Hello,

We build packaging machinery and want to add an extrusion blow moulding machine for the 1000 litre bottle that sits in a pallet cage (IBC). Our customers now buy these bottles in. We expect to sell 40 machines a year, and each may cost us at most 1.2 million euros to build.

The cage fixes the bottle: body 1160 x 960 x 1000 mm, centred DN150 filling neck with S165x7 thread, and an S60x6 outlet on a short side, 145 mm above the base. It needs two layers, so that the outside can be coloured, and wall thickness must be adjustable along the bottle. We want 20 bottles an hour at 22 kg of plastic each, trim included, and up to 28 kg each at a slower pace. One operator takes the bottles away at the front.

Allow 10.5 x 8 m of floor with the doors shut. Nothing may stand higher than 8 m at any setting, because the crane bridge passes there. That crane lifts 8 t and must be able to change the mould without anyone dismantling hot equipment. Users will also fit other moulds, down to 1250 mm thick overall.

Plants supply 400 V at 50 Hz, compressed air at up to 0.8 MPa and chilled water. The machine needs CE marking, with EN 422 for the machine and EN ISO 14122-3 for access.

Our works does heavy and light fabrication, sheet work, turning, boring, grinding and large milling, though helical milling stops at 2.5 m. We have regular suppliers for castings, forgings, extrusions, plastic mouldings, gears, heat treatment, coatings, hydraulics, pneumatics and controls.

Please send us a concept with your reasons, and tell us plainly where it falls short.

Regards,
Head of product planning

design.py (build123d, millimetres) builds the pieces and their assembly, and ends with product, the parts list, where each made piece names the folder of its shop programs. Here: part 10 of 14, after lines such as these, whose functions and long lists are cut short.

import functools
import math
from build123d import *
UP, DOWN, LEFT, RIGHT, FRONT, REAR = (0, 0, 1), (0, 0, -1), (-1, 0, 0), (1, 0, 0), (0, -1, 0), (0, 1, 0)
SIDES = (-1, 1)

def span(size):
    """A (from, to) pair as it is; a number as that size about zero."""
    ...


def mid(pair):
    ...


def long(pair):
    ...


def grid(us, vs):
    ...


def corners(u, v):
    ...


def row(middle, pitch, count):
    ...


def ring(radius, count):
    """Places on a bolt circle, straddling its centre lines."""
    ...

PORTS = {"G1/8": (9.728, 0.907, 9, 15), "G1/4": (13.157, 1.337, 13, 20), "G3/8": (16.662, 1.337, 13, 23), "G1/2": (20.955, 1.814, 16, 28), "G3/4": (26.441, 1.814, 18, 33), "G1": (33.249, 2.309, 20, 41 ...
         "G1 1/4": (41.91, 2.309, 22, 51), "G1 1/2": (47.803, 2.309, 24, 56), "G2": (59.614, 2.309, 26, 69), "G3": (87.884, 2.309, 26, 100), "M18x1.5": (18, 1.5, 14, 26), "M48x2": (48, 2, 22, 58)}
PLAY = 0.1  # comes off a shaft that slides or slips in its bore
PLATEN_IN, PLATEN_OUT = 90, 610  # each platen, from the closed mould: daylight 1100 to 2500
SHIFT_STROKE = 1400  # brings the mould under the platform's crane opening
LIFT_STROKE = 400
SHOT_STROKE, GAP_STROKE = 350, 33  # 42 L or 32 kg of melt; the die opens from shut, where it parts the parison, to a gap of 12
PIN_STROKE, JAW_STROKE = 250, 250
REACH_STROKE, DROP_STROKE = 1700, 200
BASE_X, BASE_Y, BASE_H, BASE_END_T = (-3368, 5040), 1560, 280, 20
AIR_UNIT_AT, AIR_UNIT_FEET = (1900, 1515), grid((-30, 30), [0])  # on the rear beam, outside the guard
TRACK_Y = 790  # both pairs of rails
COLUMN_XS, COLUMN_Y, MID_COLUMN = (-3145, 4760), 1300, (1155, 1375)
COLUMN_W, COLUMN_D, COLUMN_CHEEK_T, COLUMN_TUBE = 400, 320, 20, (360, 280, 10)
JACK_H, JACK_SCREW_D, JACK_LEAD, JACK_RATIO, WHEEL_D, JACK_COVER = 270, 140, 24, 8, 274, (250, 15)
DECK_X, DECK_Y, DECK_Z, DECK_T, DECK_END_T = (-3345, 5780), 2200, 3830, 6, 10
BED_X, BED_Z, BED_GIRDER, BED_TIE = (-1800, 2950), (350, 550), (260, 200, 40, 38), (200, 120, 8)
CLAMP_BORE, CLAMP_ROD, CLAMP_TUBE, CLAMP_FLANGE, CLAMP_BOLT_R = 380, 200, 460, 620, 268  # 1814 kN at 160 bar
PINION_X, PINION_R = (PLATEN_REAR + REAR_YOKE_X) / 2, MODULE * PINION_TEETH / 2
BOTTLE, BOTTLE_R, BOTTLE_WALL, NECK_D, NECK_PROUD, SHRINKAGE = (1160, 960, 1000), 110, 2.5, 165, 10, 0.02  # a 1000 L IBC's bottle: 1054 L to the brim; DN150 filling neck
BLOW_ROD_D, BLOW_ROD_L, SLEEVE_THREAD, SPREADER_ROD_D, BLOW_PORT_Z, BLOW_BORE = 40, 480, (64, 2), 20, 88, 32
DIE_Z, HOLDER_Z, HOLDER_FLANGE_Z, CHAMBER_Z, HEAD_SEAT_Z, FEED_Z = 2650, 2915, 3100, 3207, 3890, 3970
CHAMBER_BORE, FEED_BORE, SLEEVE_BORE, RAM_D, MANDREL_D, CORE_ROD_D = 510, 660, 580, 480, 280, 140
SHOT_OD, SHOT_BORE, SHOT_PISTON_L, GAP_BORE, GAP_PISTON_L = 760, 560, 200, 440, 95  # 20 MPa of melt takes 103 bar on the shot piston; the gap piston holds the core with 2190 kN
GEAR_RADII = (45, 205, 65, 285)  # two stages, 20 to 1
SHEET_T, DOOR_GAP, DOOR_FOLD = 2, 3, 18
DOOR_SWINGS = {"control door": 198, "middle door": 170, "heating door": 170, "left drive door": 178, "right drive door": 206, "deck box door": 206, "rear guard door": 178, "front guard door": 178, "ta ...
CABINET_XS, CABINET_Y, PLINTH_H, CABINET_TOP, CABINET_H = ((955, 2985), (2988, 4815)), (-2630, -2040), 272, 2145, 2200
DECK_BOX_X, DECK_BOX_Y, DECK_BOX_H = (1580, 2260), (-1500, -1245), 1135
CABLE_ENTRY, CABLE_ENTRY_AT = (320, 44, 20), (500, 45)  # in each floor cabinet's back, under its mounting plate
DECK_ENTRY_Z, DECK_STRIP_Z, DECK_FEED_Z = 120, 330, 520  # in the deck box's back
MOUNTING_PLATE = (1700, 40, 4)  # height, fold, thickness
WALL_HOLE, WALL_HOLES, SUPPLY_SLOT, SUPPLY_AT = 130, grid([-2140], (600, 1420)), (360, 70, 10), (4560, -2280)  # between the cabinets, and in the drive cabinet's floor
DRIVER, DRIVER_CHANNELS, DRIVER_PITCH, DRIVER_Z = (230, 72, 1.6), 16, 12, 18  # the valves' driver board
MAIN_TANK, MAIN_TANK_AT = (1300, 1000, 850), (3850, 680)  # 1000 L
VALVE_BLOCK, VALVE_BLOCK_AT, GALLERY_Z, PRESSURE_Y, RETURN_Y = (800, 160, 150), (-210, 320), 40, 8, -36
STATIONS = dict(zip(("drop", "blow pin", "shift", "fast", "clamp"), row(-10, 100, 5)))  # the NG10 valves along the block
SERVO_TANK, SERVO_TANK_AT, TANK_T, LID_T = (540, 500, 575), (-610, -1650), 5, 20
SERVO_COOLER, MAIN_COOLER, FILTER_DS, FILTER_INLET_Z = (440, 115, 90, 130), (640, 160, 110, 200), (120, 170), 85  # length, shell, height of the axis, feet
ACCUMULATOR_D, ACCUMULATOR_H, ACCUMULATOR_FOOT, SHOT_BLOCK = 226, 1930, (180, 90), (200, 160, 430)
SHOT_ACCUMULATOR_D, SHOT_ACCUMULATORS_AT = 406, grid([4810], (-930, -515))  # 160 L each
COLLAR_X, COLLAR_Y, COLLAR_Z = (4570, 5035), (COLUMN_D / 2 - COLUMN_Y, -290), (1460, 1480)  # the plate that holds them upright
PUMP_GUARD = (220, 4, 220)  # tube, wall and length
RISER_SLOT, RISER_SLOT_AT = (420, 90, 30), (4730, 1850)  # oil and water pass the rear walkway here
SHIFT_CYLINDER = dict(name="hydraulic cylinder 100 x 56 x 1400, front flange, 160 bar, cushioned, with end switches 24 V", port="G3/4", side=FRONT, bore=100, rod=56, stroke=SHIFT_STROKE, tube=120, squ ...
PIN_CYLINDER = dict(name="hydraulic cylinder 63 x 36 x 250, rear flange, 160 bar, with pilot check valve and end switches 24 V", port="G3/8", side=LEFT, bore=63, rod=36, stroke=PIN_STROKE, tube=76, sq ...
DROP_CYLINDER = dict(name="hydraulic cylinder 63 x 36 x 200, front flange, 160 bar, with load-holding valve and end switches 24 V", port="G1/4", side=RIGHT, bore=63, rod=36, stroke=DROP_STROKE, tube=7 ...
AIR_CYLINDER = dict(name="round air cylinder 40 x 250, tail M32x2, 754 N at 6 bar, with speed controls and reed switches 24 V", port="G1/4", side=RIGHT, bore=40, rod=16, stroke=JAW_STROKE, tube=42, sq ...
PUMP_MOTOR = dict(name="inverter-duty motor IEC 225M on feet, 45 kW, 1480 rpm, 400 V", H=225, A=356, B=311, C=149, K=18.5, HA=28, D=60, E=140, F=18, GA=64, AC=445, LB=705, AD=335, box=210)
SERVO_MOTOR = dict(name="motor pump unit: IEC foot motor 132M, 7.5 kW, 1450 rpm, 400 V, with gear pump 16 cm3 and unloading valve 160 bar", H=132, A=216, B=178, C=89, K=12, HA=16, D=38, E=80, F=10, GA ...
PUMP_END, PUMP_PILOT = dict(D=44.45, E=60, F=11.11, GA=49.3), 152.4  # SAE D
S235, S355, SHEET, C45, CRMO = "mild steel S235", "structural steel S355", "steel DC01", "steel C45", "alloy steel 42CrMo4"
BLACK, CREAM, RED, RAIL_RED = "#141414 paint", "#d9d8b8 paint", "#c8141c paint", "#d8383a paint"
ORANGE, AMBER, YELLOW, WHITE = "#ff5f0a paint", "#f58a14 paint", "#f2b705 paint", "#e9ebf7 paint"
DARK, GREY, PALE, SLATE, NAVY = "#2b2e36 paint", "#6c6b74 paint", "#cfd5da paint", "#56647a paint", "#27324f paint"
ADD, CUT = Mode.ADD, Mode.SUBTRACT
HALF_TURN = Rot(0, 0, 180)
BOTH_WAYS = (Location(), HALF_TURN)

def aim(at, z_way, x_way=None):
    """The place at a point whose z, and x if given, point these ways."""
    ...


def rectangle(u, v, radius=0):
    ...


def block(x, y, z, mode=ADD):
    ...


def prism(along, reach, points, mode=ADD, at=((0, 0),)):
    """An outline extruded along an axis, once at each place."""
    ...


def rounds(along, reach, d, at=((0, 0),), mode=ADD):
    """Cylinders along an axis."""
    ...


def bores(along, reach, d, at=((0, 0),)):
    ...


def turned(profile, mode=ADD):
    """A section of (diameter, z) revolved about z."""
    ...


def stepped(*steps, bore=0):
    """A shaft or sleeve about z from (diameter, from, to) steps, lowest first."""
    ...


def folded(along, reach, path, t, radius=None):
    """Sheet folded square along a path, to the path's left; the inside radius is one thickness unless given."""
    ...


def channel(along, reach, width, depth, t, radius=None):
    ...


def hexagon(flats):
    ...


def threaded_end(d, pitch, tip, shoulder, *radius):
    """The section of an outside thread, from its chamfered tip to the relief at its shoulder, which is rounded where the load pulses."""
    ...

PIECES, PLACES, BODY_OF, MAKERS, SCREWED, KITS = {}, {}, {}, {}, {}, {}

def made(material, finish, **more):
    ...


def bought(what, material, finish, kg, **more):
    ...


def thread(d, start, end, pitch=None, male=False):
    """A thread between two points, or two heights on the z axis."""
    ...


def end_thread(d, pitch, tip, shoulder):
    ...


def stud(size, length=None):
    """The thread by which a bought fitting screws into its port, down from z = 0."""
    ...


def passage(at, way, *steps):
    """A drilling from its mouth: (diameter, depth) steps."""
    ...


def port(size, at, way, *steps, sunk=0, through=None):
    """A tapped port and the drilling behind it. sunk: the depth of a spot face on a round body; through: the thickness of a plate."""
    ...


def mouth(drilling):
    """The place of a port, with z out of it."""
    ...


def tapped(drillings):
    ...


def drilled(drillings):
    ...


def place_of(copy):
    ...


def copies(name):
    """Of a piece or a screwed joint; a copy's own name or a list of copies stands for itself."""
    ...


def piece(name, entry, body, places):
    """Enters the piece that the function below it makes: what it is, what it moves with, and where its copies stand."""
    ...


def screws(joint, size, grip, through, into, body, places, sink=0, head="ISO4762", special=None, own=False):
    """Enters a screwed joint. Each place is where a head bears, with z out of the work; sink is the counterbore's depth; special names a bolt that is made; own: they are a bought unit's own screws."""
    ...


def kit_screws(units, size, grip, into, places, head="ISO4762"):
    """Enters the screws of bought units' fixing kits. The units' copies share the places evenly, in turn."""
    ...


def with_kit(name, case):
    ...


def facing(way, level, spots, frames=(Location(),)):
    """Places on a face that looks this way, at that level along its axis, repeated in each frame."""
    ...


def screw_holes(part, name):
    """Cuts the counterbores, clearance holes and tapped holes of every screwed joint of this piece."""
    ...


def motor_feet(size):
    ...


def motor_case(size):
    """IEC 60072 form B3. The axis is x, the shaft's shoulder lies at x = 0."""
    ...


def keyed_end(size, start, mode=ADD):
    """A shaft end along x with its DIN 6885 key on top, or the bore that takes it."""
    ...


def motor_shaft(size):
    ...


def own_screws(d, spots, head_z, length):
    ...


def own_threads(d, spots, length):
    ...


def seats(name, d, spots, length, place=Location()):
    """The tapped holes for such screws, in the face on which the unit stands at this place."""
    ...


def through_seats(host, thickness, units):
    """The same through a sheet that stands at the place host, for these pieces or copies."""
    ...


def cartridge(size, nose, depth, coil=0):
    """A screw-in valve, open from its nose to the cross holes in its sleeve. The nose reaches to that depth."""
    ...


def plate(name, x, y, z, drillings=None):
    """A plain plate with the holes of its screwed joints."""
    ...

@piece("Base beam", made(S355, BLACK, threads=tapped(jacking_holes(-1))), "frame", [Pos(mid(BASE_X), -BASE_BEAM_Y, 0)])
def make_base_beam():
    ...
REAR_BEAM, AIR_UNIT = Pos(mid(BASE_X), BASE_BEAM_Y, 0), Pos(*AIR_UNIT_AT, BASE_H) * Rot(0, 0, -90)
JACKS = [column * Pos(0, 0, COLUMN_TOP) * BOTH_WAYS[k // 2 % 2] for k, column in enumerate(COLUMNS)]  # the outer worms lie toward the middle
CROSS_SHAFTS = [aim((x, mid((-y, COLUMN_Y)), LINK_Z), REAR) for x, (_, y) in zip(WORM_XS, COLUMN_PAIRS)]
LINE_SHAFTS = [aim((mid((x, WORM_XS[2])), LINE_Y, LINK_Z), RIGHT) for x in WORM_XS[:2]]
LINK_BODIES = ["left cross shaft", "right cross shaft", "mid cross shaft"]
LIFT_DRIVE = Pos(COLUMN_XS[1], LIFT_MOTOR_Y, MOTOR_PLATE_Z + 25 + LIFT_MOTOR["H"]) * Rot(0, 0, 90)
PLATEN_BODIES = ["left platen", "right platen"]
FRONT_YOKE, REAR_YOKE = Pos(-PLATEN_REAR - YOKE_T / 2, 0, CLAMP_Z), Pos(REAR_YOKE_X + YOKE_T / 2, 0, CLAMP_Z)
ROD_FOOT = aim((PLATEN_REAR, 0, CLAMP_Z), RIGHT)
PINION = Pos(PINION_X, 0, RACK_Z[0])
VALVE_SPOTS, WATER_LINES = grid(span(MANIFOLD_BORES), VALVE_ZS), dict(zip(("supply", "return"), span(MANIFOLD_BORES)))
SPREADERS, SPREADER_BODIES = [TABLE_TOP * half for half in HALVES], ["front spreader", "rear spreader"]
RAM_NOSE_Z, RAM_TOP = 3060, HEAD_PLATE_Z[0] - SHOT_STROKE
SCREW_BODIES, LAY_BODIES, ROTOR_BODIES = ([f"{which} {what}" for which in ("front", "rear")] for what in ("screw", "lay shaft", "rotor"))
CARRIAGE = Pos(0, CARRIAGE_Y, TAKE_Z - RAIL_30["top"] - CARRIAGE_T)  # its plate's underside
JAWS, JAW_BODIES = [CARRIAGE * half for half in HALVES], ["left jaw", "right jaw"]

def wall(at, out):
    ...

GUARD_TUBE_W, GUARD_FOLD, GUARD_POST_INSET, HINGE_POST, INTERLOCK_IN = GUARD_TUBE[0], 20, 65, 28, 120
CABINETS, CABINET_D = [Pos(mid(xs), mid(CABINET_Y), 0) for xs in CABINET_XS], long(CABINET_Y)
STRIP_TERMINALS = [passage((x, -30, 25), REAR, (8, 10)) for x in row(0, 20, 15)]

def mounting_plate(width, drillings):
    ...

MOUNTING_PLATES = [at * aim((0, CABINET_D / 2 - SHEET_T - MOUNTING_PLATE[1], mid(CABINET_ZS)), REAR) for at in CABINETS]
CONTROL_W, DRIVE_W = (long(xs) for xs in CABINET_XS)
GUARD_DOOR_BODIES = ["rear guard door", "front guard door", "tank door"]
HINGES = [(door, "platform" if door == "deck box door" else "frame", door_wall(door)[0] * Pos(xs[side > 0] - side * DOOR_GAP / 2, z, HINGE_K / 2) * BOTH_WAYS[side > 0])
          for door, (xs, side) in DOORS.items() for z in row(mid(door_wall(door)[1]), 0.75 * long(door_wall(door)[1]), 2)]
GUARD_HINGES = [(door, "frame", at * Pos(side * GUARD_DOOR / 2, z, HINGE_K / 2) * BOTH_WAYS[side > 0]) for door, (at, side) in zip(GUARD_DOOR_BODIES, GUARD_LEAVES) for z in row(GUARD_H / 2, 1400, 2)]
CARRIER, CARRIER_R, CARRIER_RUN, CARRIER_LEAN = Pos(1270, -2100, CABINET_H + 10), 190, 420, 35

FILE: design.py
@piece("Valve driver", made("FR4", "green plastic"), "frame", [PLACES["Board carrier"][0] * Pos(0, 0, DRIVER_Z)])
def make_valve_driver():
    """Sixteen transistors switch the 24 V of the valves' coils and amplifiers for the PLC; the proportional valves take their set-points from the analogue module."""
    with BuildPart() as board:
        prism("z", (0, DRIVER[2]), rectangle(*DRIVER[:2]))
    return board.part


@piece("Wall grommet", bought(f"open grommet for a {WALL_HOLE} hole", "rubber EPDM", "black rubber", 0.06), "frame", [aim((mid((CABINET_XS[0][1], CABINET_XS[1][0])), y, z), RIGHT) for y, z in WALL_HOLES])
def make_wall_grommet():
    grip = (CABINET_XS[1][0] - CABINET_XS[0][1]) / 2 + SHEET_T
    with BuildPart() as grommet:
        stepped((WALL_HOLE + 12, -grip - 3, -grip), (WALL_HOLE, -grip, grip), (WALL_HOLE + 12, grip, grip + 3), bore=WALL_HOLE - 8)
    return grommet.part


@piece("Entry grommet", bought(f"oval cable grommet for a {CABLE_ENTRY[0]} x {CABLE_ENTRY[1]} opening", "rubber EPDM", "black rubber", 0.06), ["frame", "platform"],
       [PLACES[f"{kind} shell"][0] * Pos(x, (depth - SHEET_T) / 2, z)
        for kind, depth, (x, z) in (("Control", CABINET_D, CABLE_ENTRY_AT), ("Drive", CABINET_D, CABLE_ENTRY_AT), *(("Deck box", long(DECK_BOX_Y), (0, z)) for z in (DECK_ENTRY_Z, DECK_FEED_Z)))])
def make_entry_grommet():
    width, height, radius = CABLE_ENTRY
    with BuildPart() as grommet:
        prism("y", SHEET_T, rectangle(width, height, radius))
        for side in SIDES:
            prism("y", (side * SHEET_T / 2, side * (SHEET_T / 2 + 3)), rectangle(width + 12, height + 12, radius + 6))
        prism("y", SHEET_T + 6, rectangle(width - 4, height - 4, radius - 2), CUT)
    return grommet.part


PLATE_UNITS = (["Field terminals-1", "Earth bar-1", "Top-hat rail", "Wiring duct", "Heating contactor", "Relay bank"],
               ["Field terminals-2", "Earth bar-2", "Main breaker", "Branch breaker", "Screw inverter", "Pump inverter"])
PLATE_SEATS = [through_seats(at, MOUNTING_PLATE[2], units + more) for at, units, more in zip(MOUNTING_PLATES, PLATE_UNITS, ([], ["Busbar support", "Busbar shroud"]))]


@piece("Control mounting plate", made(S235, WHITE, threads=tapped(PLATE_SEATS[0])), "frame", MOUNTING_PLATES[:1])
def make_control_mounting_plate():
    return mounting_plate(CONTROL_W, PLATE_SEATS[0])


@piece("Drive mounting plate", made(S235, WHITE, threads=tapped(PLATE_SEATS[1])), "frame", MOUNTING_PLATES[1:])
def make_drive_mounting_plate():
    return mounting_plate(DRIVE_W, PLATE_SEATS[1])


# ================================================================ Oil: the main power pack on the base, and the wall thickness station on the platform

MAIN_TANK_PLACE, SERVO_TANK_PLACE = Pos(*MAIN_TANK_AT, BASE_H), Pos(*SERVO_TANK_AT, DECK_Z)
MAIN_LID, SERVO_LID = MAIN_TANK_PLACE * Pos(0, 0, MAIN_TANK[2] + LID_T), SERVO_TANK_PLACE * Pos(0, 0, SERVO_TANK[2] + LID_T)
PUMP_DRIVE = Pos(3950, -600, BASE_H + PUMP_MOTOR["H"])
PUMP = PUMP_DRIVE * Pos(PUMP_MOTOR["E"] + 30 + 75, 0, 0)
PUMP_UNIT, PUMP_BOLTS = "variable swash plate pump 140 cm3 with two-bolt SAE D flange, 280 bar, with pressure and power control", grid((-114.3, 114.3), [0])
PUMP_PORTS = {"suction": passage((286, 90, 0), FRONT, (63, 40)), "pressure": passage((286, -90, 0), REAR, (32, 40)), "leak": passage((120, 0, 100), DOWN, (16, 40))}
SERVO_DRIVE = SERVO_LID * Pos(-70, 10, SERVO_MOTOR["H"]) * HALF_TURN
SERVO_PUMP_PORTS = {"suction": passage((145, 0, -60), UP, (20, 30)), "pressure": passage((145, -45, 0), REAR, (15, 30))}
ACCUMULATORS = [Pos(-1015, -1530, DECK_Z), *(Pos(*at, BASE_H) for at in SHOT_ACCUMULATORS_AT)]
GAUGES = [*(SERVO_TANK_PLACE * turn * wall((-225, -SERVO_TANK[1] / 2, 460), FRONT) for turn in BOTH_WAYS), MAIN_TANK_PLACE * wall((-420, MAIN_TANK[1] / 2, 700), REAR)]
CLEAN_OUT, CLEAN_OUT_AT, SUCTION_D, SUCTION_AT = 300, (-400, 230), 110, (530, 400)  # in the main tank's rear and front wall
MAIN_LID_PORTS = {"filter": port("G3", (480, 170, 0), DOWN, through=LID_T), "breather": port("G2", (-540, 100, 0), DOWN, through=LID_T), "standpipe": passage((-200, -110, 0), DOWN, (89, LID_T)),
                  "shot": port("G1 1/2", (560, 430, 0), DOWN, through=LID_T), "leak": port("G1/2", (560, -250, 0), DOWN, through=LID_T),
                  "dump 2": port("G1/2", (590, -130, 0), DOWN, through=LID_T), "dump 3": port("G1/2", (600, 40, 0), DOWN, through=LID_T), "relief": port("G1 1/4", (295, 40, 0), DOWN, through=LID_T)}
SERVO_LID_PORTS = {"filter": port("G2", (-205, -150, 0), DOWN, through=LID_T), "breather": port("G2", (190, 195, 0), DOWN, through=LID_T),
                   "suction": port("G1", (-215, 10, 0), DOWN, through=LID_T), "dump": port("G1/2", (-230, 210, 0), DOWN, through=LID_T)}


def gauge_holes(tank, gauge):
    at = (tank.inverse() * gauge).position
    bores("y", (at.Y, 0), 12, grid([at.X], row(at.Z, 127, 2)))


def gauge_threads(tank, gauge):
    return [thread(12, *(tuple((tank.inverse() * gauge * Pos(0, y, z)).position) for z in (0, -TANK_T))) for y in span(127)]


def tank_filter(size, d, height):
    """It screws into a tank's lid; the oil enters its head from +y."""
    with BuildPart() as housing:
        stepped((PORTS[size][0] - 8, -400, -LID_T), (PORTS[size][0], -LID_T, 0), (0.75 * d, 0, 50), (d, 50, height - 70), (d + 10, height - 70, height - 25), (50, height - 25, height))
        bores("z", (-400, 110), PORTS[size][0] - 20)
        bores("y", (0, d), PORTS[size][0] / 2, [(0, FILTER_INLET_Z)])
    return housing.part


def cooler_ports(length, d, axis):
    """Oil passes round the tubes, water through them."""
    return {**{line: passage((side * (length / 2 - 70), d / 2 + 52, axis), FRONT, (d / 4, 60)) for line, side in zip(("oil 1", "oil 2"), SIDES)},
            **{line: passage((side * (length / 2 + 40), 0, axis), (-side, 0, 0), (20, length / 2 + 40)) for line, side in zip(WATER_LINES, SIDES)}}


def oil_cooler(length, d, axis, feet):
    with BuildPart() as cooler:
        rounds("x", length, d, [(0, axis)])
        for side in SIDES:
            rounds("x", (side * (length / 2 - 20), side * (length / 2 + 20)), d + 35, [(0, axis)])
            rounds("x", (side * (length / 2 + 20), side * (length / 2 + 40)), d - 25, [(0, axis)])
            rounds("y", (0, d / 2 + 52), 0.35 * d, [(side * (length / 2 - 70), axis)])
            for width, high in ((190, 6), (70, axis - 30)):
                block((side * (feet - 20), side * (feet + 20)), width, (0, high))
        bores("x", length - 60, d - 12, [(0, axis)])
        rounds("x", length - 60, d / 2, [(0, axis)])  # the bundle of tubes
        own_screws(8, corners(feet, 80), 6, 12)
        drilled(cooler_ports(length, d, axis))
    return cooler.part


@piece("Main tank shell", made(S235, GREY, threads=gauge_threads(MAIN_TANK_PLACE, GAUGES[2])), "frame", [MAIN_TANK_PLACE])
def make_main_tank_shell():
    with BuildPart() as shell:
        channel("x", MAIN_TANK[0] - 2 * TANK_T, *MAIN_TANK[1:], TANK_T)
        bores("y", (0, MAIN_TANK[1]), CLEAN_OUT, [CLEAN_OUT_AT])
        bores("y", (-MAIN_TANK[1], 0), SUCTION_D, [SUCTION_AT])
        gauge_holes(MAIN_TANK_PLACE, GAUGES[2])
    return shell.part


@piece("Main tank end", made(S235, GREY), "frame", [MAIN_TANK_PLACE * Pos(x, 0, 0) for x in span(MAIN_TANK[0] - TANK_T)])
def make_main_tank_end():
    side, top = MAIN_TANK[1] / 2, MAIN_TANK[2]
    with BuildPart() as end:
        prism("x", TANK_T, [(-side, 0, 2 * TANK_T), (side, 0, 2 * TANK_T), (side, top), (-side, top)])
    return end.part


@piece("Main tank baffle", made(S235, GREY), "frame", [MAIN_TANK_PLACE * Pos(0, 0, TANK_T)])
def make_main_tank_baffle():
    end = MAIN_TANK[0] / 2 - TANK_T
    with BuildPart() as baffle:  # the oil returns behind it, and reaches the pump round its far corner
        prism("y", TANK_T, [(250 - end, 0), (end, 0), (end, 750), (-end, 750), (-end, 350)])
    return baffle.part


MAIN_COOLER_AT, VALVE_BLOCK_PLACE = Pos(-230, -370, 0), MAIN_LID * Pos(*VALVE_BLOCK_AT, 0)
MAIN_LID_PORTS.update({k: dict(passage((x, y, 0), DOWN, (8, LID_T)), thread=thread(8, (x, y, 0), (x, y, -LID_T))) for k, (x, y, _) in enumerate(at.position for at in facing(UP, 0, corners(MAIN_COOLER[3], 80), [MAIN_COOLER_AT]))})


@piece("Main tank lid", made(S235, GREY, threads=tapped(MAIN_LID_PORTS)), "frame", [MAIN_LID])
def make_main_tank_lid():
    return plate("Main tank lid", MAIN_TANK[0] + 20, MAIN_TANK[1] + 20, (-LID_T, 0), MAIN_LID_PORTS)


STANDPIPE, STANDPIPE_Z = (88.9, 4), (-700, 120)


@piece("Prefill standpipe", made(S235, GREY), "frame", [MAIN_LID * Pos(MAIN_LID_PORTS["standpipe"]["at"])])
def make_prefill_standpipe():
    with BuildPart() as pipe:
        stepped((STANDPIPE[0], *STANDPIPE_Z), bore=STANDPIPE[0] - 2 * STANDPIPE[1])
    return pipe.part


@piece("Clean-out cover", bought("tank clean-out cover 350 on its weld ring, with drain plug", "steel", GREY, 7), "frame", [MAIN_TANK_PLACE * wall((CLEAN_OUT_AT[0], MAIN_TANK[1] / 2, CLEAN_OUT_AT[1]), REAR)])
def make_clean_out_cover():
    with BuildPart() as cover:
        turned([(CLEAN_OUT, 0), (350, 0), (350, 24), (280, 24), (80, 50), (0, 50), (0, 42), (80, 42), (CLEAN_OUT, 14)])
        prism("z", (24, 31), hexagon(16), at=ring(160, 8))
        prism("z", (26, 46), hexagon(27), at=[(0, -115)])
    return cover.part


SUCTION_PORTS = {"pump": passage((0, 0, 110), DOWN, (63, 400))}


@piece("Suction valve", bought("weld-in suction strainer 300 L/min with butterfly valve DN65", "steel", DARK, 8), "frame", [MAIN_TANK_PLACE * wall((SUCTION_AT[0], -MAIN_TANK[1] / 2, SUCTION_AT[1]), FRONT)])
def make_suction_valve():
    with BuildPart() as valve:
        stepped((SUCTION_D - 2, -300, 0), (160, 0, 20), (120, 20, 65), (76, 65, 110))
        block(24, (0, 100), (32, 56))
        block((-12, 150), (90, 100), (32, 56))  # lever
        drilled(SUCTION_PORTS)
        prism("x", SUCTION_D, rectangle(40, (-280, -40), 15), CUT)
    return valve.part


@piece("Return filter", bought("tank-top return filter 400 L/min, 10 micron, G3, with bypass", "aluminium", RED, 7, threads=[stud("G3", LID_T)]), "frame", [MAIN_LID * aim(MAIN_LID_PORTS["filter"]["at"], UP, LEFT)])
def make_return_filter():
    return tank_filter("G3", FILTER_DS[1], 300)


@piece("Breather", bought("filler breather 3 micron, G2", "steel", "zinc steel", 0.4, threads=[stud("G2", 18)]), ["platform", "frame"], [SERVO_LID * Pos(SERVO_LID_PORTS["breather"]["at"]), MAIN_LID * Pos(MAIN_LID_PORTS["breather"]["at"])])
def make_breather():
    with BuildPart() as breather:
        turned([(45, -18), (PORTS["G2"][0], -18), (PORTS["G2"][0], 0), (70, 0), (70, 25), (84, 25), (84, 75, 10), (0, 75), (0, 60), (45, 60)])
        bores("x", 84, 10, [(0, 14)])
    return breather.part


@piece("Main oil cooler", bought("shell and tube oil cooler 250 L/min, 15 kW", "steel", "#2f8f80 paint", 32, threads=own_threads(8, corners(MAIN_COOLER[3], 80), 12)), "frame", [MAIN_LID * MAIN_COOLER_AT])
def make_main_oil_cooler():
    return oil_cooler(*MAIN_COOLER)


# The valve block: a pressure and a return gallery under five ISO 4401-05 (NG10) faces. A and B leave at its front.
NG10_PORTS, NG10_SCREWS = {"P": (-16.7, 0), "A": (-1.6, -10.3), "B": (-1.6, 10.3), "T": (9.5, -23.8)}, corners(23, 27)
GAUGE_X = 340


def station(name, x):
    top, front = VALVE_BLOCK[2], -VALVE_BLOCK[1] / 2
    depths = {"P": top - GALLERY_Z, "A": 40, "B": 76, "T": top - GALLERY_Z}
    return {**{f"{name} {line} face": passage((x + u, v, top), DOWN, (10, depths[line] + 4)) for line, (u, v) in NG10_PORTS.items()},
            **{f"{name} {line}": port("G1/2", (x - 3.6, front, top - depths[line]), REAR, (10, NG10_PORTS[line][1] - front + 3)) for line in "AB"},
            **seats(name, 6, NG10_SCREWS, 10, Pos(x, 0, top))}


VALVE_BLOCK_PORTS = {"pressure": port("G1 1/4", (VALVE_BLOCK[0] / 2, PRESSURE_Y, GALLERY_Z), LEFT, (30, VALVE_BLOCK[0] - 60)),
                     "return": port("G1 1/2", (-VALVE_BLOCK[0] / 2, RETURN_Y, GALLERY_Z), RIGHT, (38, VALVE_BLOCK[0] / 2 + STATIONS["clamp"] + 30)),
                     "gauge": port("G1/4", (GAUGE_X, PRESSURE_Y, VALVE_BLOCK[2]), DOWN, (8, VALVE_BLOCK[2] - GALLERY_Z)),
                     **{key: one for name, x in STATIONS.items() for key, one in station(name, x).items()}}


@piece("Valve block", made(C45, "blackened steel", threads=tapped(VALVE_BLOCK_PORTS)), "frame", [VALVE_BLOCK_PLACE])
def make_valve_block():
    return plate("Valve block", *VALVE_BLOCK[:2], (0, VALVE_BLOCK[2]), VALVE_BLOCK_PORTS)


OIL_VALVE_PORTS = {"plug": passage((0, 60, 110), FRONT, (8, 8)), **{line: passage((*at, 0), UP, (10, 40)) for line, at in NG10_PORTS.items()}}


@piece("Oil valve", bought("4/3 proportional valve NG10, 120 L/min, 315 bar, with amplifier 24 V 50 W", "cast iron", "#27457a paint", 6.5, threads=own_threads(6, NG10_SCREWS, 10)), "frame", [VALVE_BLOCK_PLACE * Pos(x, 0, VALVE_BLOCK[2]) for x in STATIONS.values()])
def make_oil_valve():
    with BuildPart() as valve:
        block(70, 102, (0, 86))
        rounds("y", 290, 62, [(0, 40)])  # solenoids
        bores("z", (30, 86), 11, NG10_SCREWS)
        block(32, 120, (86, 130))  # amplifier
        own_screws(6, NG10_SCREWS, 30, 10)
        bores("y", 80, 16, [(-2, 40)])
        drilled(OIL_VALVE_PORTS)
    return valve.part


SHUT_OFF_Z, RELIEF_Z, CHARGE_Z, INLET_VALVE_L = 45, 105, 165, 200
INLET_VALVE_PORTS = {"pump": passage((0, 0, INLET_VALVE_L), DOWN, (30, INLET_VALVE_L + 20)), "tank": passage((0, 55, RELIEF_Z), FRONT, (25, 20)), "charge": passage((0, 55, CHARGE_Z), FRONT, (25, 50)),
                     "plug": passage((95, 0, SHUT_OFF_Z), LEFT, (8, 8)), "charge plug": passage((95, 0, CHARGE_Z), LEFT, (8, 8))}


@piece("Safety valve", bought("pump safety block G1 1/4, 250 L/min: accumulator charging valve with check valve, relief valve 175 bar, then a monitored shut-off valve; 24 V 60 W", "steel", "zinc steel", 7,
                              threads=[stud("G1 1/4")]), "frame", [VALVE_BLOCK_PLACE * mouth(VALVE_BLOCK_PORTS["pressure"])])
def make_safety_valve():
    with BuildPart() as valve:  # it cuts the valve block off when a guard opens; the pump keeps its relief valve, and no stored oil reaches the block
        rounds("z", (-20, 0), PORTS["G1 1/4"][0])
        prism("z", (0, INLET_VALVE_L), rectangle(60, 60, 8))
        rounds("x", (0, 95), 44, grid([0], (SHUT_OFF_Z, CHARGE_Z)))  # coils
        prism("x", (-90, 0), hexagon(36), at=[(0, RELIEF_Z)])
        rounds("y", (0, 55), 38, grid([0], (RELIEF_Z, CHARGE_Z)))
        drilled(INLET_VALVE_PORTS)
    return valve.part


SWITCH_PORTS = {"plug": passage((0, 0, 95), DOWN, (8, 8)), "oil": passage((0, 0, -11), UP, (4, 20))}


@piece("Pressure sensor", bought("pressure sensor with display, 250 bar, G1/4, 24 V", "stainless steel", "stainless", 0.25, threads=[stud("G1/4")]), "frame", [VALVE_BLOCK_PLACE * mouth(VALVE_BLOCK_PORTS["gauge"])])
def make_pressure_sensor():
    with BuildPart() as sensor:
        stepped((PORTS["G1/4"][0], -11, 12), (34, 12, 80), (12, 80, 95))
        prism("z", (0, 12), hexagon(27))
        drilled(SWITCH_PORTS)
    return sensor.part


@piece("Servo tank shell", made(S235, GREY, threads=gauge_threads(SERVO_TANK_PLACE, GAUGES[0])), "platform", [SERVO_TANK_PLACE * turn for turn in BOTH_WAYS])
def make_servo_tank_shell():
    """Two of its walls, with a level gauge."""
    x, y = SERVO_TANK[0] / 2, SERVO_TANK[1] / 2
    with BuildPart() as shell:
        folded("z", (TANK_T, SERVO_TANK[2]), [(-x, y - TANK_T), (-x, -y), (x, -y)], TANK_T)
        gauge_holes(SERVO_TANK_PLACE, GAUGES[0])
    return shell.part


@piece("Servo tank floor", made(S235, GREY), "platform", [SERVO_TANK_PLACE])
def make_servo_tank_floor():
    return plate(None, SERVO_TANK[0] + 20, SERVO_TANK[1] + 20, (0, TANK_T))


@piece("Servo tank lid", made(S235, GREY, threads=tapped(SERVO_LID_PORTS)), "platform", [SERVO_LID])
def make_servo_tank_lid():
    return plate("Servo tank lid", SERVO_TANK[0] + 20, SERVO_TANK[1] + 20, (-LID_T, 0), SERVO_LID_PORTS)


@piece("Level gauge", bought("oil level gauge 127 mm centres, M12", "aluminium", "aluminium", 0.15, threads=[thread(12, (0, y, 0), (0, y, -21), male=True) for y in span(127)]), ["platform", "platform", "frame"], GAUGES)
def make_level_gauge():
    with BuildPart() as gauge:
        prism("z", (0, 22), rectangle(35, 159, 8))
        rounds("z", (-21, 0), 12, grid([0], span(127)))
        block(16, 90, (20, 22), CUT)
    return gauge.part


@piece("Servo filter", bought("tank-top oil filter 60 L/min, 5 micron, G2", "aluminium", RED, 2.5, threads=[stud("G2", LID_T)]), "platform", [SERVO_LID * aim(SERVO_LID_PORTS["filter"]["at"], UP, FRONT)])
def make_servo_filter():
    return tank_filter("G2", FILTER_DS[0], 240)


@piece("Servo pump unit", bought(SERVO_MOTOR["name"], "aluminium", DARK, 44), "platform", [SERVO_DRIVE])
def make_servo_pump_unit():
    motor = motor_case(SERVO_MOTOR)
    with BuildPart() as unit:
        add(motor)
        rounds("x", (-15, 95), 150)
        prism("x", (95, 195), rectangle(90, 120, 20))
        bores("x", (-15, 90), 60)
        bores("z", (-75, 0), 40, [(40, 0)])  # the bell housing's drain
        drilled(SERVO_PUMP_PORTS)
    return with_kit("Servo pump unit", unit.part)


@piece("Servo pump rotor", bought(SERVO_MOTOR["name"], C45, "steel", 15), "servo pump rotor", [SERVO_DRIVE])
def make_servo_pump_rotor():
    return motor_shaft(SERVO_MOTOR)


COOLER = SERVO_TANK_PLACE * wall((SERVO_TANK[0] / 2 + 15, 0, 415), RIGHT)


@piece("Cooler pad", made(S235, GREY, threads=[thread(8, (x, y, 0), (x, y, -15)) for x, y in corners(SERVO_COOLER[3], 80)]), "platform", [COOLER])
def make_cooler_pad():
    with BuildPart() as pad:
        block(320, 200, (-15, 0))
        bores("z", (-15, 0), 8, corners(SERVO_COOLER[3], 80))
    return pad.part


@piece("Servo oil cooler", bought("shell and tube oil cooler 60 L/min, 3 kW", "steel", "#2f8f80 paint", 12, threads=own_threads(8, corners(SERVO_COOLER[3], 80), 12)), "platform", [COOLER])
def make_servo_oil_cooler():
    return oil_cooler(*SERVO_COOLER)


ACCUMULATOR_BODIES, ACCUMULATOR_END = ["platform", "frame", "frame"], (*PORTS["G2"][:2], ACCUMULATOR_FOOT[1] + 26, ACCUMULATOR_FOOT[1])
FOOT_PORTS = {line: port("G1", (0, side * ACCUMULATOR_FOOT[0] / 2, 45), (0, -side, 0), (25, 85), sunk=3) for line, side in zip(("front", "rear"), SIDES)}
ACCUMULATOR_PORTS = {"dump": passage((-95, 0, 55), RIGHT, (10, 90))}
CLAMP_FOOT = SERVO_TANK_AT[0] - SERVO_TANK[0] / 2 - ACCUMULATORS[0].position.X


@piece("Accumulator block", made(S355, DARK, threads=[end_thread(*ACCUMULATOR_END), *tapped(FOOT_PORTS)]), ACCUMULATOR_BODIES, ACCUMULATORS)
def make_accumulator_block():
    d, high = ACCUMULATOR_FOOT
    with BuildPart() as foot:
        turned([(0, 0), (d, 0), (d, high - 2), (d - 4, high), *threaded_end(*ACCUMULATOR_END)[::-1], (32, ACCUMULATOR_END[2]), (32, 25), (0, 25)])
        drilled(FOOT_PORTS)
    return foot.part


def accumulator(d):
    top = ACCUMULATOR_H
    with BuildPart() as shell:
        turned([(0, 87), (d, 87, 0.36 * d), (d, top - 100, 0.4 * d), (0, top - 100)])
        rounds("z", (0, 105), 100)
        block((-95, 0), 50, (30, 80))  # safety valves
        stepped((36, top - 110, top - 25), (50, top - 25, top))  # gas valve
        drilled({"oil": passage((0, 0, 0), UP, (PORTS["G2"][0], 28), (32, 120)), **ACCUMULATOR_PORTS})
    return shell.part


ACCUMULATOR_NECKS, NECK_THREAD = [at * Pos(0, 0, ACCUMULATOR_FOOT[1]) for at in ACCUMULATORS], thread(PORTS["G2"][0], 0, 28, PORTS["G2"][1])


@piece("Accumulator", bought("bladder accumulator 50 L, 330 bar, with relief and dump valve", "forged steel", NAVY, 125, threads=[NECK_THREAD]), "platform", ACCUMULATOR_NECKS[:1])
def make_accumulator():
    return accumulator(ACCUMULATOR_D)


@piece("Shot accumulator", bought("bladder accumulator 160 L, 200 bar, precharged to 100 bar, with relief and dump valve", "forged steel", NAVY, 340, threads=[NECK_THREAD]), "frame", ACCUMULATOR_NECKS[1:])
def make_shot_accumulator():
    return accumulator(SHOT_ACCUMULATOR_D)


@piece("Accumulator clamp", bought("accumulator band clamp 226 with weld foot", "steel", DARK, 1.4), "platform", [ACCUMULATORS[0] * Pos(0, 0, 480)])
def make_accumulator_clamp():
    with BuildPart() as clamp:
        rounds("z", 40, ACCUMULATOR_D + 10)
        block((0, CLAMP_FOOT), 120, 40)
        block(30, (0, ACCUMULATOR_D / 2 + 30), 40)  # its lock
        bores("z", 40, ACCUMULATOR_D)
    return clamp.part


@piece("Accumulator collar", made(S235, CREAM), "frame", [Pos(*SHOT_ACCUMULATORS_AT[0], COLLAR_Z[0])])
def make_accumulator_collar():
    (x, y), (left, right), (near, far), wall_y = SHOT_ACCUMULATORS_AT[0], COLLAR_X, COLLAR_Y, COLUMN_TUBE[1] / 2 - COLUMN_Y
    start, end = row(COLUMN_XS[1], COLUMN_TUBE[0] - 40, 2)  # its tongue is welded to the column's tube
    post = place_of("Guard post-9").position
    with BuildPart() as collar:
        prism("z", (0, long(COLLAR_Z)), [(start, wall_y), (end, wall_y), (end, near + 5), (right, near + 5), (right, far, 60), (left, far, 60), (left, near + 5), (start, near + 5)], at=[(-x, -y)])
        prism("z", (0, long(COLLAR_Z)), rectangle(GUARD_TUBE_W + 6, GUARD_TUBE_W + 10, 3), CUT, [(post.X - x, post.Y - y)])
        bores("z", (0, long(COLLAR_Z)), SHOT_ACCUMULATOR_D + 2, [(u - x, v - y) for u, v in SHOT_ACCUMULATORS_AT])
        block(120, (0, SHOT_ACCUMULATORS_AT[1][1] - y), (0, long(COLLAR_Z)), CUT)
    return collar.part


@piece("Pump motor", bought(PUMP_MOTOR["name"], "cast iron", "#333c4e paint", 231), "frame", [PUMP_DRIVE])
def make_pump_motor():
    return with_kit("Pump motor", motor_case(PUMP_MOTOR))


@piece("Pump motor shaft", bought(PUMP_MOTOR["name"], C45, "steel", 94), "pump rotor", [PUMP_DRIVE])
def make_pump_motor_shaft():
    return motor_shaft(PUMP_MOTOR)


@piece("Pump coupling", bought("elastic claw coupling 120 x 150, keyed bores 60 and 44.45, 685 N m", "steel", "steel", 9), "pump rotor", [PUMP_DRIVE])
def make_pump_coupling():
    end = PUMP_MOTOR["E"]
    with BuildPart() as coupling:
        rounds("x", (end - 62, end + 88), 120)
        keyed_end(PUMP_MOTOR, 0, CUT)
        keyed_end(PUMP_END, end + 30, CUT)
    return coupling.part


@piece("Pump bracket", made(S355, BLACK), "frame", [PUMP])
def make_pump_bracket():
    with BuildPart() as bracket:
        prism("x", (-40, 0), [(-220, -PUMP_MOTOR["H"]), (220, -PUMP_MOTOR["H"]), (150, 110), (-150, 110)])
        bores("x", (-40, 0), PUMP_PILOT)
        screw_holes(bracket, "Pump bracket")
    return bracket.part


@piece("Pump guard", made(S235, BLACK), "frame", [PUMP * aim((-40, 0, 0), LEFT)])
def make_pump_guard():
    d, thickness, length = PUMP_GUARD
    with BuildPart() as guard:  # the coupling comes out through the bracket's bore
        stepped((d, 0, length), bore=d - 2 * thickness)
    return guard.part


@piece("Pump", bought(PUMP_UNIT, "cast iron", DARK, 57), "frame", [PUMP])
def make_pump():
    with BuildPart() as pump:
        rounds("x", (-12.7, 33), PUMP_PILOT)
        prism("x", (0, 21), rectangle(276, 170, 60))
        prism("x", (21, 337), rectangle(180, 200, 40))
        bores("x", (0, 21), 20.6, PUMP_BOLTS)
        bores("x", (-12.7, 200), PUMP_END["D"] + PLAY)
        bores("x", (60, 180), 130)
        drilled(PUMP_PORTS)
    return with_kit("Pump", pump.part)


@piece("Pump shaft", bought(PUMP_UNIT, "steel", "steel", 12), "pump rotor", [PUMP])
def make_pump_shaft():
    with BuildPart() as shaft:
        keyed_end(PUMP_END, -75)
        rounds("x", (-75, 199), PUMP_END["D"])
        rounds("x", (60 + PLAY, 180 - PLAY), 128)
    return shaft.part


# One cartridge lets the accumulators drive the ram down; the other sets the back pressure while the melt lifts it. The piston's underside is open to the tank.
SHOT_BLOCK_PLACE = Pos(-290, 1780, DECK_Z)
SHOT_BLOCK_PORTS = {"shoot": port("M48x2", (-50, 0, SHOT_BLOCK[2]), DOWN, (44, 70), (36, 345)), "fill": port("M48x2", (-SHOT_BLOCK[0] / 2, 0, 230), RIGHT, (44, 70), (36, 100)),
                    "pressure": port("G1 1/2", (SHOT_BLOCK[0] / 2, 0, 380), LEFT, (32, 140)), "return": port("G1 1/2", (SHOT_BLOCK[0] / 2, 0, 230), LEFT, (36, 100)),
                    "top": port("G1 1/2", (-50, -SHOT_BLOCK[1] / 2, 110), REAR, (32, 75)), "under": port("G1 1/2", (35, -SHOT_BLOCK[1] / 2, 230), REAR, (32, 75))}
SHOT_VALVE_COIL = 60


@piece("Shot valve block", made(S355, DARK, threads=tapped(SHOT_BLOCK_PORTS)), "platform", [SHOT_BLOCK_PLACE])
def make_shot_valve_block():
    return plate(None, *SHOT_BLOCK[:2], (0, SHOT_BLOCK[2]), SHOT_BLOCK_PORTS)


@piece("Shot valve", bought("2/2 proportional cartridge valve M48x2, 480 L/min, 24 V 28 W", "steel", DARK, 1.8, threads=[stud("M48x2")]), "platform", [SHOT_BLOCK_PLACE * mouth(SHOT_BLOCK_PORTS[name]) for name in ("shoot", "fill")])
def make_shot_valve():
    return cartridge("M48x2", 36, 85, SHOT_VALVE_COIL)


SHOT_SAFETY_PORTS = {"oil": passage((0, 0, 180), DOWN, (32, 202)), "plug": passage((0, 120, 50), FRONT, (8, 8))}


@piece("Shot safety valve", bought("monitored shut-off valve G1 1/2 with reducing valve set to 110 bar, 500 L/min, 24 V 30 W", "steel", DARK, 9, threads=[stud("G1 1/2")]), "platform", [SHOT_BLOCK_PLACE * mouth(SHOT_BLOCK_PORTS["pressure"])])
def make_shot_safety_valve():
    with BuildPart() as valve:  # it cuts the accumulators off from the ram when a guard opens, and limits the melt's pressure
        rounds("z", (-22, 0), PORTS["G1 1/2"][0])
        prism("z", (0, 180), rectangle(80, 80, 8))
        rounds("y", (0, 120), 44, [(0, 50)])
        prism("y", (0, 100), hexagon(36), at=[(0, 130)])
        drilled(SHOT_SAFETY_PORTS)
    return valve.part


# The plant's water arrives at a header on the rear base beam, its air at a service unit
HEADER, HEADER_PLACE, HEADER_LINES = (600, 200, 100), Pos(-700, 1370, BASE_H), dict(zip(WATER_LINES, span(100)))
HEADER_PORTS = {f"{line} {name}": one for line, y in HEADER_LINES.items() for name, one in (
                    ("plant", port("G2", (-HEADER[0] / 2, y, 45), RIGHT, (50, HEADER[0] - 40))), ("cooler", port("G1", (HEADER[0] / 2, y, 45), LEFT, (25, 45))),
                    *((name, port("G1 1/4", (x, y, HEADER[2]), DOWN, (32, 50))) for name, x in zip((*PLATEN_BODIES, "platform"), row(70, 140, 3))),
                    ("blow pin", port("G3/8", (-200, y, HEADER[2]), DOWN, (12, 50))))}
AIR_UNIT_PORTS = {"bed": passage((0, -110, 190), REAR, (BLOW_BORE, 110)), "plant": passage((0, 110, 190), FRONT, (BLOW_BORE, 110)), "take-out": passage((-35, -80, 190), RIGHT, (10, 35)),
                  "head": passage((-35, -45, 190), RIGHT, (10, 35)), "plug": passage((-20, 75, 255), RIGHT, (8, 8))}


@piece("Service header", made(S235, BLACK, threads=tapped(HEADER_PORTS)), "frame", [HEADER_PLACE])
def make_service_header():
    return plate(None, *HEADER[:2], (0, HEADER[2]), HEADER_PORTS)


@piece("Air service unit", bought("air service unit G1 1/4: lockable dump valve 24 V 3 W, filter, regulator and soft start", "aluminium", "anodised aluminium", 3.5, threads=own_threads(8, AIR_UNIT_FEET, 14)), "frame", [AIR_UNIT])
def make_air_service_unit():
    with BuildPart() as unit:
        block(84, 30, (0, 6))
        block(30, 8, (0, 160))
        block(70, 220, (155, 225))
        rounds("z", (30, 155), 56, [(0, -60)])  # filter bowl
        rounds("z", (225, 290), 50, [(0, -20)])  # regulator knob
        block(40, (55, 95), (225, 280))
        own_screws(8, AIR_UNIT_FEET, 6, 14)
        drilled(AIR_UNIT_PORTS)
    return unit.part


kit_screws(["Pump motor"], (16, 55), PUMP_MOTOR["HA"], "Base floor plate", facing(UP, PUMP_MOTOR["HA"] - PUMP_MOTOR["H"], motor_feet(PUMP_MOTOR), [PUMP_DRIVE]), head="ISO4017")
kit_screws(["Pump"], (20, 45), 21, "Pump bracket", facing(RIGHT, 21, PUMP_BOLTS, [PUMP]), head="ISO4017")
kit_screws(["Servo pump unit"], (10, 30), SERVO_MOTOR["HA"], "Servo tank lid", facing(UP, SERVO_MOTOR["HA"] - SERVO_MOTOR["H"], motor_feet(SERVO_MOTOR), [SERVO_DRIVE]), head="ISO4017")
screws("valve block", (12, 100), 84, ["Valve block"], ["Main tank lid"], "frame", facing(UP, 84, [(-370, 55), (370, -55)], [VALVE_BLOCK_PLACE]), sink=VALVE_BLOCK[2] - 84)


# ================================================================ Axes, gearing and drives

JOINTS, END_STOPS, COUPLES, DRIVES = [], [], [], []
OIL, SHOT_OIL, AIR, MELT = 16, 11, 0.6, 20  # MPa


def way_of(place, local=UP):
    """Where one of a place's own directions points."""
    return [round(v, 4) + 0 for v in (place * Pos(local)).position - place.position]


def spot(place):
    return [round(v, 3) for v in place.position]


def slide(name, on, moves, place, axis, ends, stops, **more):
    JOINTS.append({"name": name, "type": "slide", "on": on, "moves": moves, "at": spot(place), "axis": list(axis), "range": list(ends), **more})
    END_STOPS.extend({"joint": name, "at": end, "between": list(pair)} for end, pair in zip(ends, stops * 2))


def hinge(body, on, place, axis, **more):
    JOINTS.append({"name": body, "type": "hinge", "on": on, "moves": body, "at": spot(place), "axis": list(axis), **more})


def couple(follows, driver, between, **more):
    COUPLES.append({"follows": follows, "drive": driver, "between": list(between), **more})


def drive(joint, by, rated, speed, peak=None, brake=False):
    DRIVES.append({"joint": joint, "by": list(by), "rated": round(rated), "peak": round(peak or rated), "speed": speed, "brake": brake})


def thrust(pressure, bore, rod=0):
    return pressure * math.pi / 4 * (bore ** 2 - rod ** 2)


def cylinder_axis(name, cylinder, k, size, pressure, speed, out=False, brake=False, **more):
    """A slide that a bought cylinder drives and stops. out: its rod is drawn fully out."""
    pair, place = (f"{cylinder}-{k}", f"{cylinder} rod-{k}"), PLACES[cylinder][k - 1]
    slide(name, BODY_OF[pair[0]], BODY_OF[pair[1]], place, way_of(place, DOWN if out else UP), (0, size["stroke"]), [pair], **more)
    drive(name, pair, thrust(pressure, size["bore"], size["rod"]), speed, thrust(pressure, size["bore"]), brake)


RAISED, WORMS = {"lift": LIFT_STROKE}, copies(list(zip(copies("Jack worm"), copies("Rear jack worm"))))
slide("lift", "frame", "platform", JACKS[0], UP, (0, LIFT_STROKE), [("Jack spindle-1", "Front jack housing-1")])
for k, jack in enumerate(JACKS, 1):
    hinge(f"jack nut {k}", "frame", jack, UP)
for body, shaft in zip([*LINK_BODIES, "line shaft"], CROSS_SHAFTS + LINE_SHAFTS):
    hinge(body, "frame", shaft, way_of(shaft))
hinge("lift motor", "frame", LIFT_DRIVE, REAR)
couple("jack nut 3", "lift", ("Jack wheel nut-3", "Jack spindle-3"), ratio=-360 / JACK_LEAD, unit=True)
couple("right cross shaft", "jack nut 3", ("Jack worm-2", "Jack wheel nut-3"), ratio=JACK_RATIO, unit=True)
couple("lift motor", "right cross shaft", ("Sprocket-1", "Sprocket-2"), belt="Lift chain-1")
couple("jack nut 4", "right cross shaft", ("Jack wheel nut-4", "Rear jack worm-2"), ratio=1 / JACK_RATIO, unit=True)
couple("line shaft", "right cross shaft", ("Jack take-off-2", "Rear jack worm-2"), ratio=-1, unit=True)
couple("left cross shaft", "line shaft", ("Rear jack worm-1", "Jack take-off-1"), ratio=1, unit=True)
couple("mid cross shaft", "line shaft", ("Rear jack worm-3", "Jack take-off-3"), ratio=1, unit=True)
for k in (1, 2, 5, 6):
    couple(f"jack nut {k}", BODY_OF[WORMS[k - 1]], (f"Jack wheel nut-{k}", WORMS[k - 1]), ratio=-1 / JACK_RATIO, unit=True)
drive("lift", ("Lift gear motor-1", "Lift motor shaft-1"), 650e3, 2.75, 1000e3, brake=True)  # 1237 N m at 55 rpm; the jacks pass on a quarter

cylinder_axis("shift", "Shift cylinder", 1, SHIFT_CYLINDER, OIL, 100, after=RAISED)

CLAMP_STOPS, RACK_RATIO = [("Clamp piston-1", "Clamp gland-1"), ("Clamp piston-1", "Clamp end cap-1")], -math.radians(PINION_R)
slide("clamp", "bed", "right platen", ROD_FOOT, RIGHT, (-PLATEN_IN, PLATEN_OUT), CLAMP_STOPS)
slide("left platen", "bed", "left platen", FRONT_YOKE, LEFT, (-PLATEN_IN, PLATEN_OUT), CLAMP_STOPS)
hinge("pinion", "bed", PINION, UP)
couple("pinion", "clamp", ("Pinion-1", "Rack-2"), ratio=1 / RACK_RATIO)
couple("left platen", "pinion", ("Rack-1", "Pinion-1"), ratio=RACK_RATIO)
drive("clamp", ("Clamp barrel-1", "Clamp rod-1"), thrust(OIL, CLAMP_BORE), 100)  # 120 L/min into the fast cylinders
cylinder_axis("blow pin", "Pin cylinder", 1, PIN_CYLINDER, OIL, 200)

slide("shot", "platform", "ram", Pos(0, 0, RAM_TOP), UP, (0, SHOT_STROKE), [("Shot piston-1", "Shot plate-1"), ("Shot piston-1", "Shot cover-1")])
drive("shot", ("Shot barrel-1", "Shot piston-1"), thrust(SHOT_OIL, SHOT_BORE, CORE_ROD_D), 35)  # a full shot in 10 s: of 81 L of oil the accumulators give 61 from 160 to 110 bar, the pump the rest
slide("die gap", "platform", "core", Pos(0, 0, DIE_Z), DOWN, (0, GAP_STROKE), [("Gap piston-1", "Gap cap-1"), ("Gap piston-1", "Shot cover-1")])
drive("die gap", ("Gap barrel-1", "Gap piston-1"), thrust(OIL, GAP_BORE, CORE_ROD_D), 9)

cylinder_axis("drop", "Drop cylinder", 1, DROP_CYLINDER, OIL, 100, brake=True, after=RAISED)  # the brake is the cylinder's load-holding valve
slide("reach", "take-out", "carriage", CARRIAGE, REAR, (0, REACH_STROKE), [("Reach slider-1", "Reach cylinder-1")], after={**RAISED, "drop": DROP_STROKE})
drive("reach", ("Reach cylinder-1", "Reach slider-1"), thrust(AIR, 50), 300)  # as fast as its cushions stop the laden carriage

for k, (screw, lay, rotor, spreader, jaw) in enumerate(zip(SCREW_BODIES, LAY_BODIES, ROTOR_BODIES, SPREADER_BODIES, JAW_BODIES), 1):
    for body, shaft in ((screw, "Gearbox output"), (lay, "Gearbox lay shaft"), (rotor, "Gearbox input")):
        hinge(body, "platform", PLACES[shaft][k - 1], RIGHT)
    couple(lay, screw, (f"Gearbox lay shaft-{k}", f"Gearbox output-{k}"), ratio=-GEAR_RADII[3] / GEAR_RADII[2], unit=True)
    couple(rotor, lay, (f"Gearbox input-{k}", f"Gearbox lay shaft-{k}"), ratio=-GEAR_RADII[1] / GEAR_RADII[0], unit=True)
    drive(screw, (f"Screw motor-{k}", f"Screw motor shaft-{k}"), 13500, 447, 16000)  # 706 N m through 20 to 1
    cylinder_axis(spreader, "Air cylinder", k, AIR_CYLINDER, AIR, 300)
    cylinder_axis(jaw, "Air cylinder", k + 2, AIR_CYLINDER, AIR, 150, out=True)

hinge("pump rotor", "frame", PUMP_DRIVE, RIGHT)
drive("pump rotor", ("Pump motor-1", "Pump motor shaft-1"), 290, 8880, 700)
hinge("servo pump rotor", "platform", SERVO_DRIVE, LEFT)
drive("servo pump rotor", ("Servo pump unit-1", "Servo pump rotor-1"), 49, 8700, 120)

slide("bottle", "frame", "bottle", PLACES["Bottle"][0], UP, (0, BOTTLE[2]), [], loose=True)  # it only stands on the floor

for door, on, place in (HINGES + GUARD_HINGES)[::2]:
    first = {"after": {"control door": 90}} if door == "middle door" else {}
    hinge(door, on, place, way_of(place, FRONT), range=[0, DOOR_SWINGS[door]], holds_by="hand", **first)

SHOW = [
    {"move": {**RAISED, "drop": DROP_STROKE, "clamp": PLATEN_OUT}, "seconds": 1},
    {"move": {**dict.fromkeys(SCREW_BODIES, 360), "shot": SHOT_STROKE, "blow pin": PIN_STROKE, "pump rotor": 720, "servo pump rotor": 720}, "seconds": 0.8},
    {"move": {"shot": 0, "die gap": GAP_STROKE, **dict.fromkeys(SPREADER_BODIES, JAW_STROKE)}, "seconds": 0.6},
    {"move": {"clamp": 0, "die gap": 0}, "seconds": 0.8},
    {"move": {"reach": REACH_STROKE}, "seconds": 0.7},
    {"move": {**dict.fromkeys(JAW_BODIES, JAW_STROKE), "blow pin": 0}, "seconds": 0.4},
    {"move": {"clamp": PLATEN_OUT, **dict.fromkeys(SPREADER_BODIES, 0)}, "seconds": 0.7},
    {"move": {"reach": 0}, "seconds": 0.7},
    {"move": {**dict.fromkeys(JAW_BODIES, 0), "clamp": 0}, "seconds": 0.5},
    {"move": {"shift": SHIFT_STROKE}, "seconds": 0.7},
    {"move": dict.fromkeys(GUARD_DOOR_BODIES, 100), "seconds": 0.5},
]


# ================================================================ Cables and hoses

AIR_TUBE, COLD_HOSE, WARM_HOSE, LEAD, HEATER_LEAD = "#2f6fd0 plastic", "#1f3f7a rubber", "#7a1f1f rubber", "#55585e plastic", "#b01820 silicone rubber"


def cable(d, *legs, finish="black rubber", bend=0):
    """Each leg is a body and the corners that it carries. The corners are rounded to ten diameters, but at least to the cable carrier's radius, or to bend, as far as there is room."""
    points = [(body, Vector(p)) for body, *carried in legs for p in carried]
    points = [here for before, here in zip([None, *points], points) if not before or (here[1] - before[1]).length > 0.5]
    runs = [b[1] - a[1] for a, b in zip(points, points[1:])]
    rooms = [run.length * (0.95 if k in (0, len(runs) - 1) else 0.48) for k, run in enumerate(runs)]
    through = [(*points[0], runs[0].normalized())]
    for (body, corner), before, after, *room in zip(points[1:], runs, runs[1:], rooms, rooms[1:]):
        leg = min(*room, (bend or max(10 * d, CARRIER_R)) * math.tan(math.radians(before.get_angle(after)) / 2))
        if leg > 1:
            through += [(body, corner + run.normalized() * side * leg, run.normalized()) for side, run in zip(SIDES, (before, after))]
    through.append((*points[-1], runs[-1].normalized()))
    return {"d": d, "finish": finish, "through": [[body, [round(v, 1) for v in p], [round(v, 3) for v in way]] for body, p, way in through]}


def leaves(copy, drilling, straight):
    """The first leg of a line: out of a port, and straight on for so far."""
    at = place_of(copy) * mouth(drilling)
    return BODY_OF[copy], at.position, (at * Pos(0, 0, straight)).position


def enters(copy, drilling, straight):
    body, *ends = leaves(copy, drilling, straight)
    return body, *ends[::-1]


def from_station(name, line, straight):
    return leaves("Valve block-1", VALVE_BLOCK_PORTS[f"{name} {line}"], straight)


def station_x(name):
    return VALVE_BLOCK_PLACE.position.X + STATIONS[name]


def from_cabinet(k, cabinet=1):
    """From a field terminal, out through the cabinet's back, to the front base beam."""
    body, tip, _ = leaves(f"Field terminals-{cabinet}", STRIP_TERMINALS[k], 1)
    z = PLINTH_H + CABLE_ENTRY_AT[1]
    return body, tip, (tip.X, tip.Y, z), (tip.X, CABINET_Y[1], z), (tip.X, -1400 + 12 * k, z)


def riser(k):
    """Up behind the right rear column in a bow that lets the platform rise, and through the walkway."""
    x, y = RISER_SLOT_AT[0] + 65 * (k - 2.5), RISER_SLOT_AT[1]
    return ("frame", (x, y + 60, 420), (x, y + 60, 900), (x, y + 600, 1650)), ("platform", (x, y, 2400), (x, y, DECK_Z + 200), (x - 500, y + 60 * k, DECK_Z + 30))


def bed_loop(k):
    """Along the rear base beam, round a rolling loop for the shift, and over the bed's girder."""
    x, y = -190 + 30 * k, 1125 + 18 * k
    return ("frame", (2900, y, BASE_H + 13), (-1250, y, BASE_H + 13)), ("bed", (-1250, y, 730), (x, y, 730), (x, TRACK_Y - 60, BED_Z[1] + 80), (x + 30, 530, BED_Z[1] + 35))
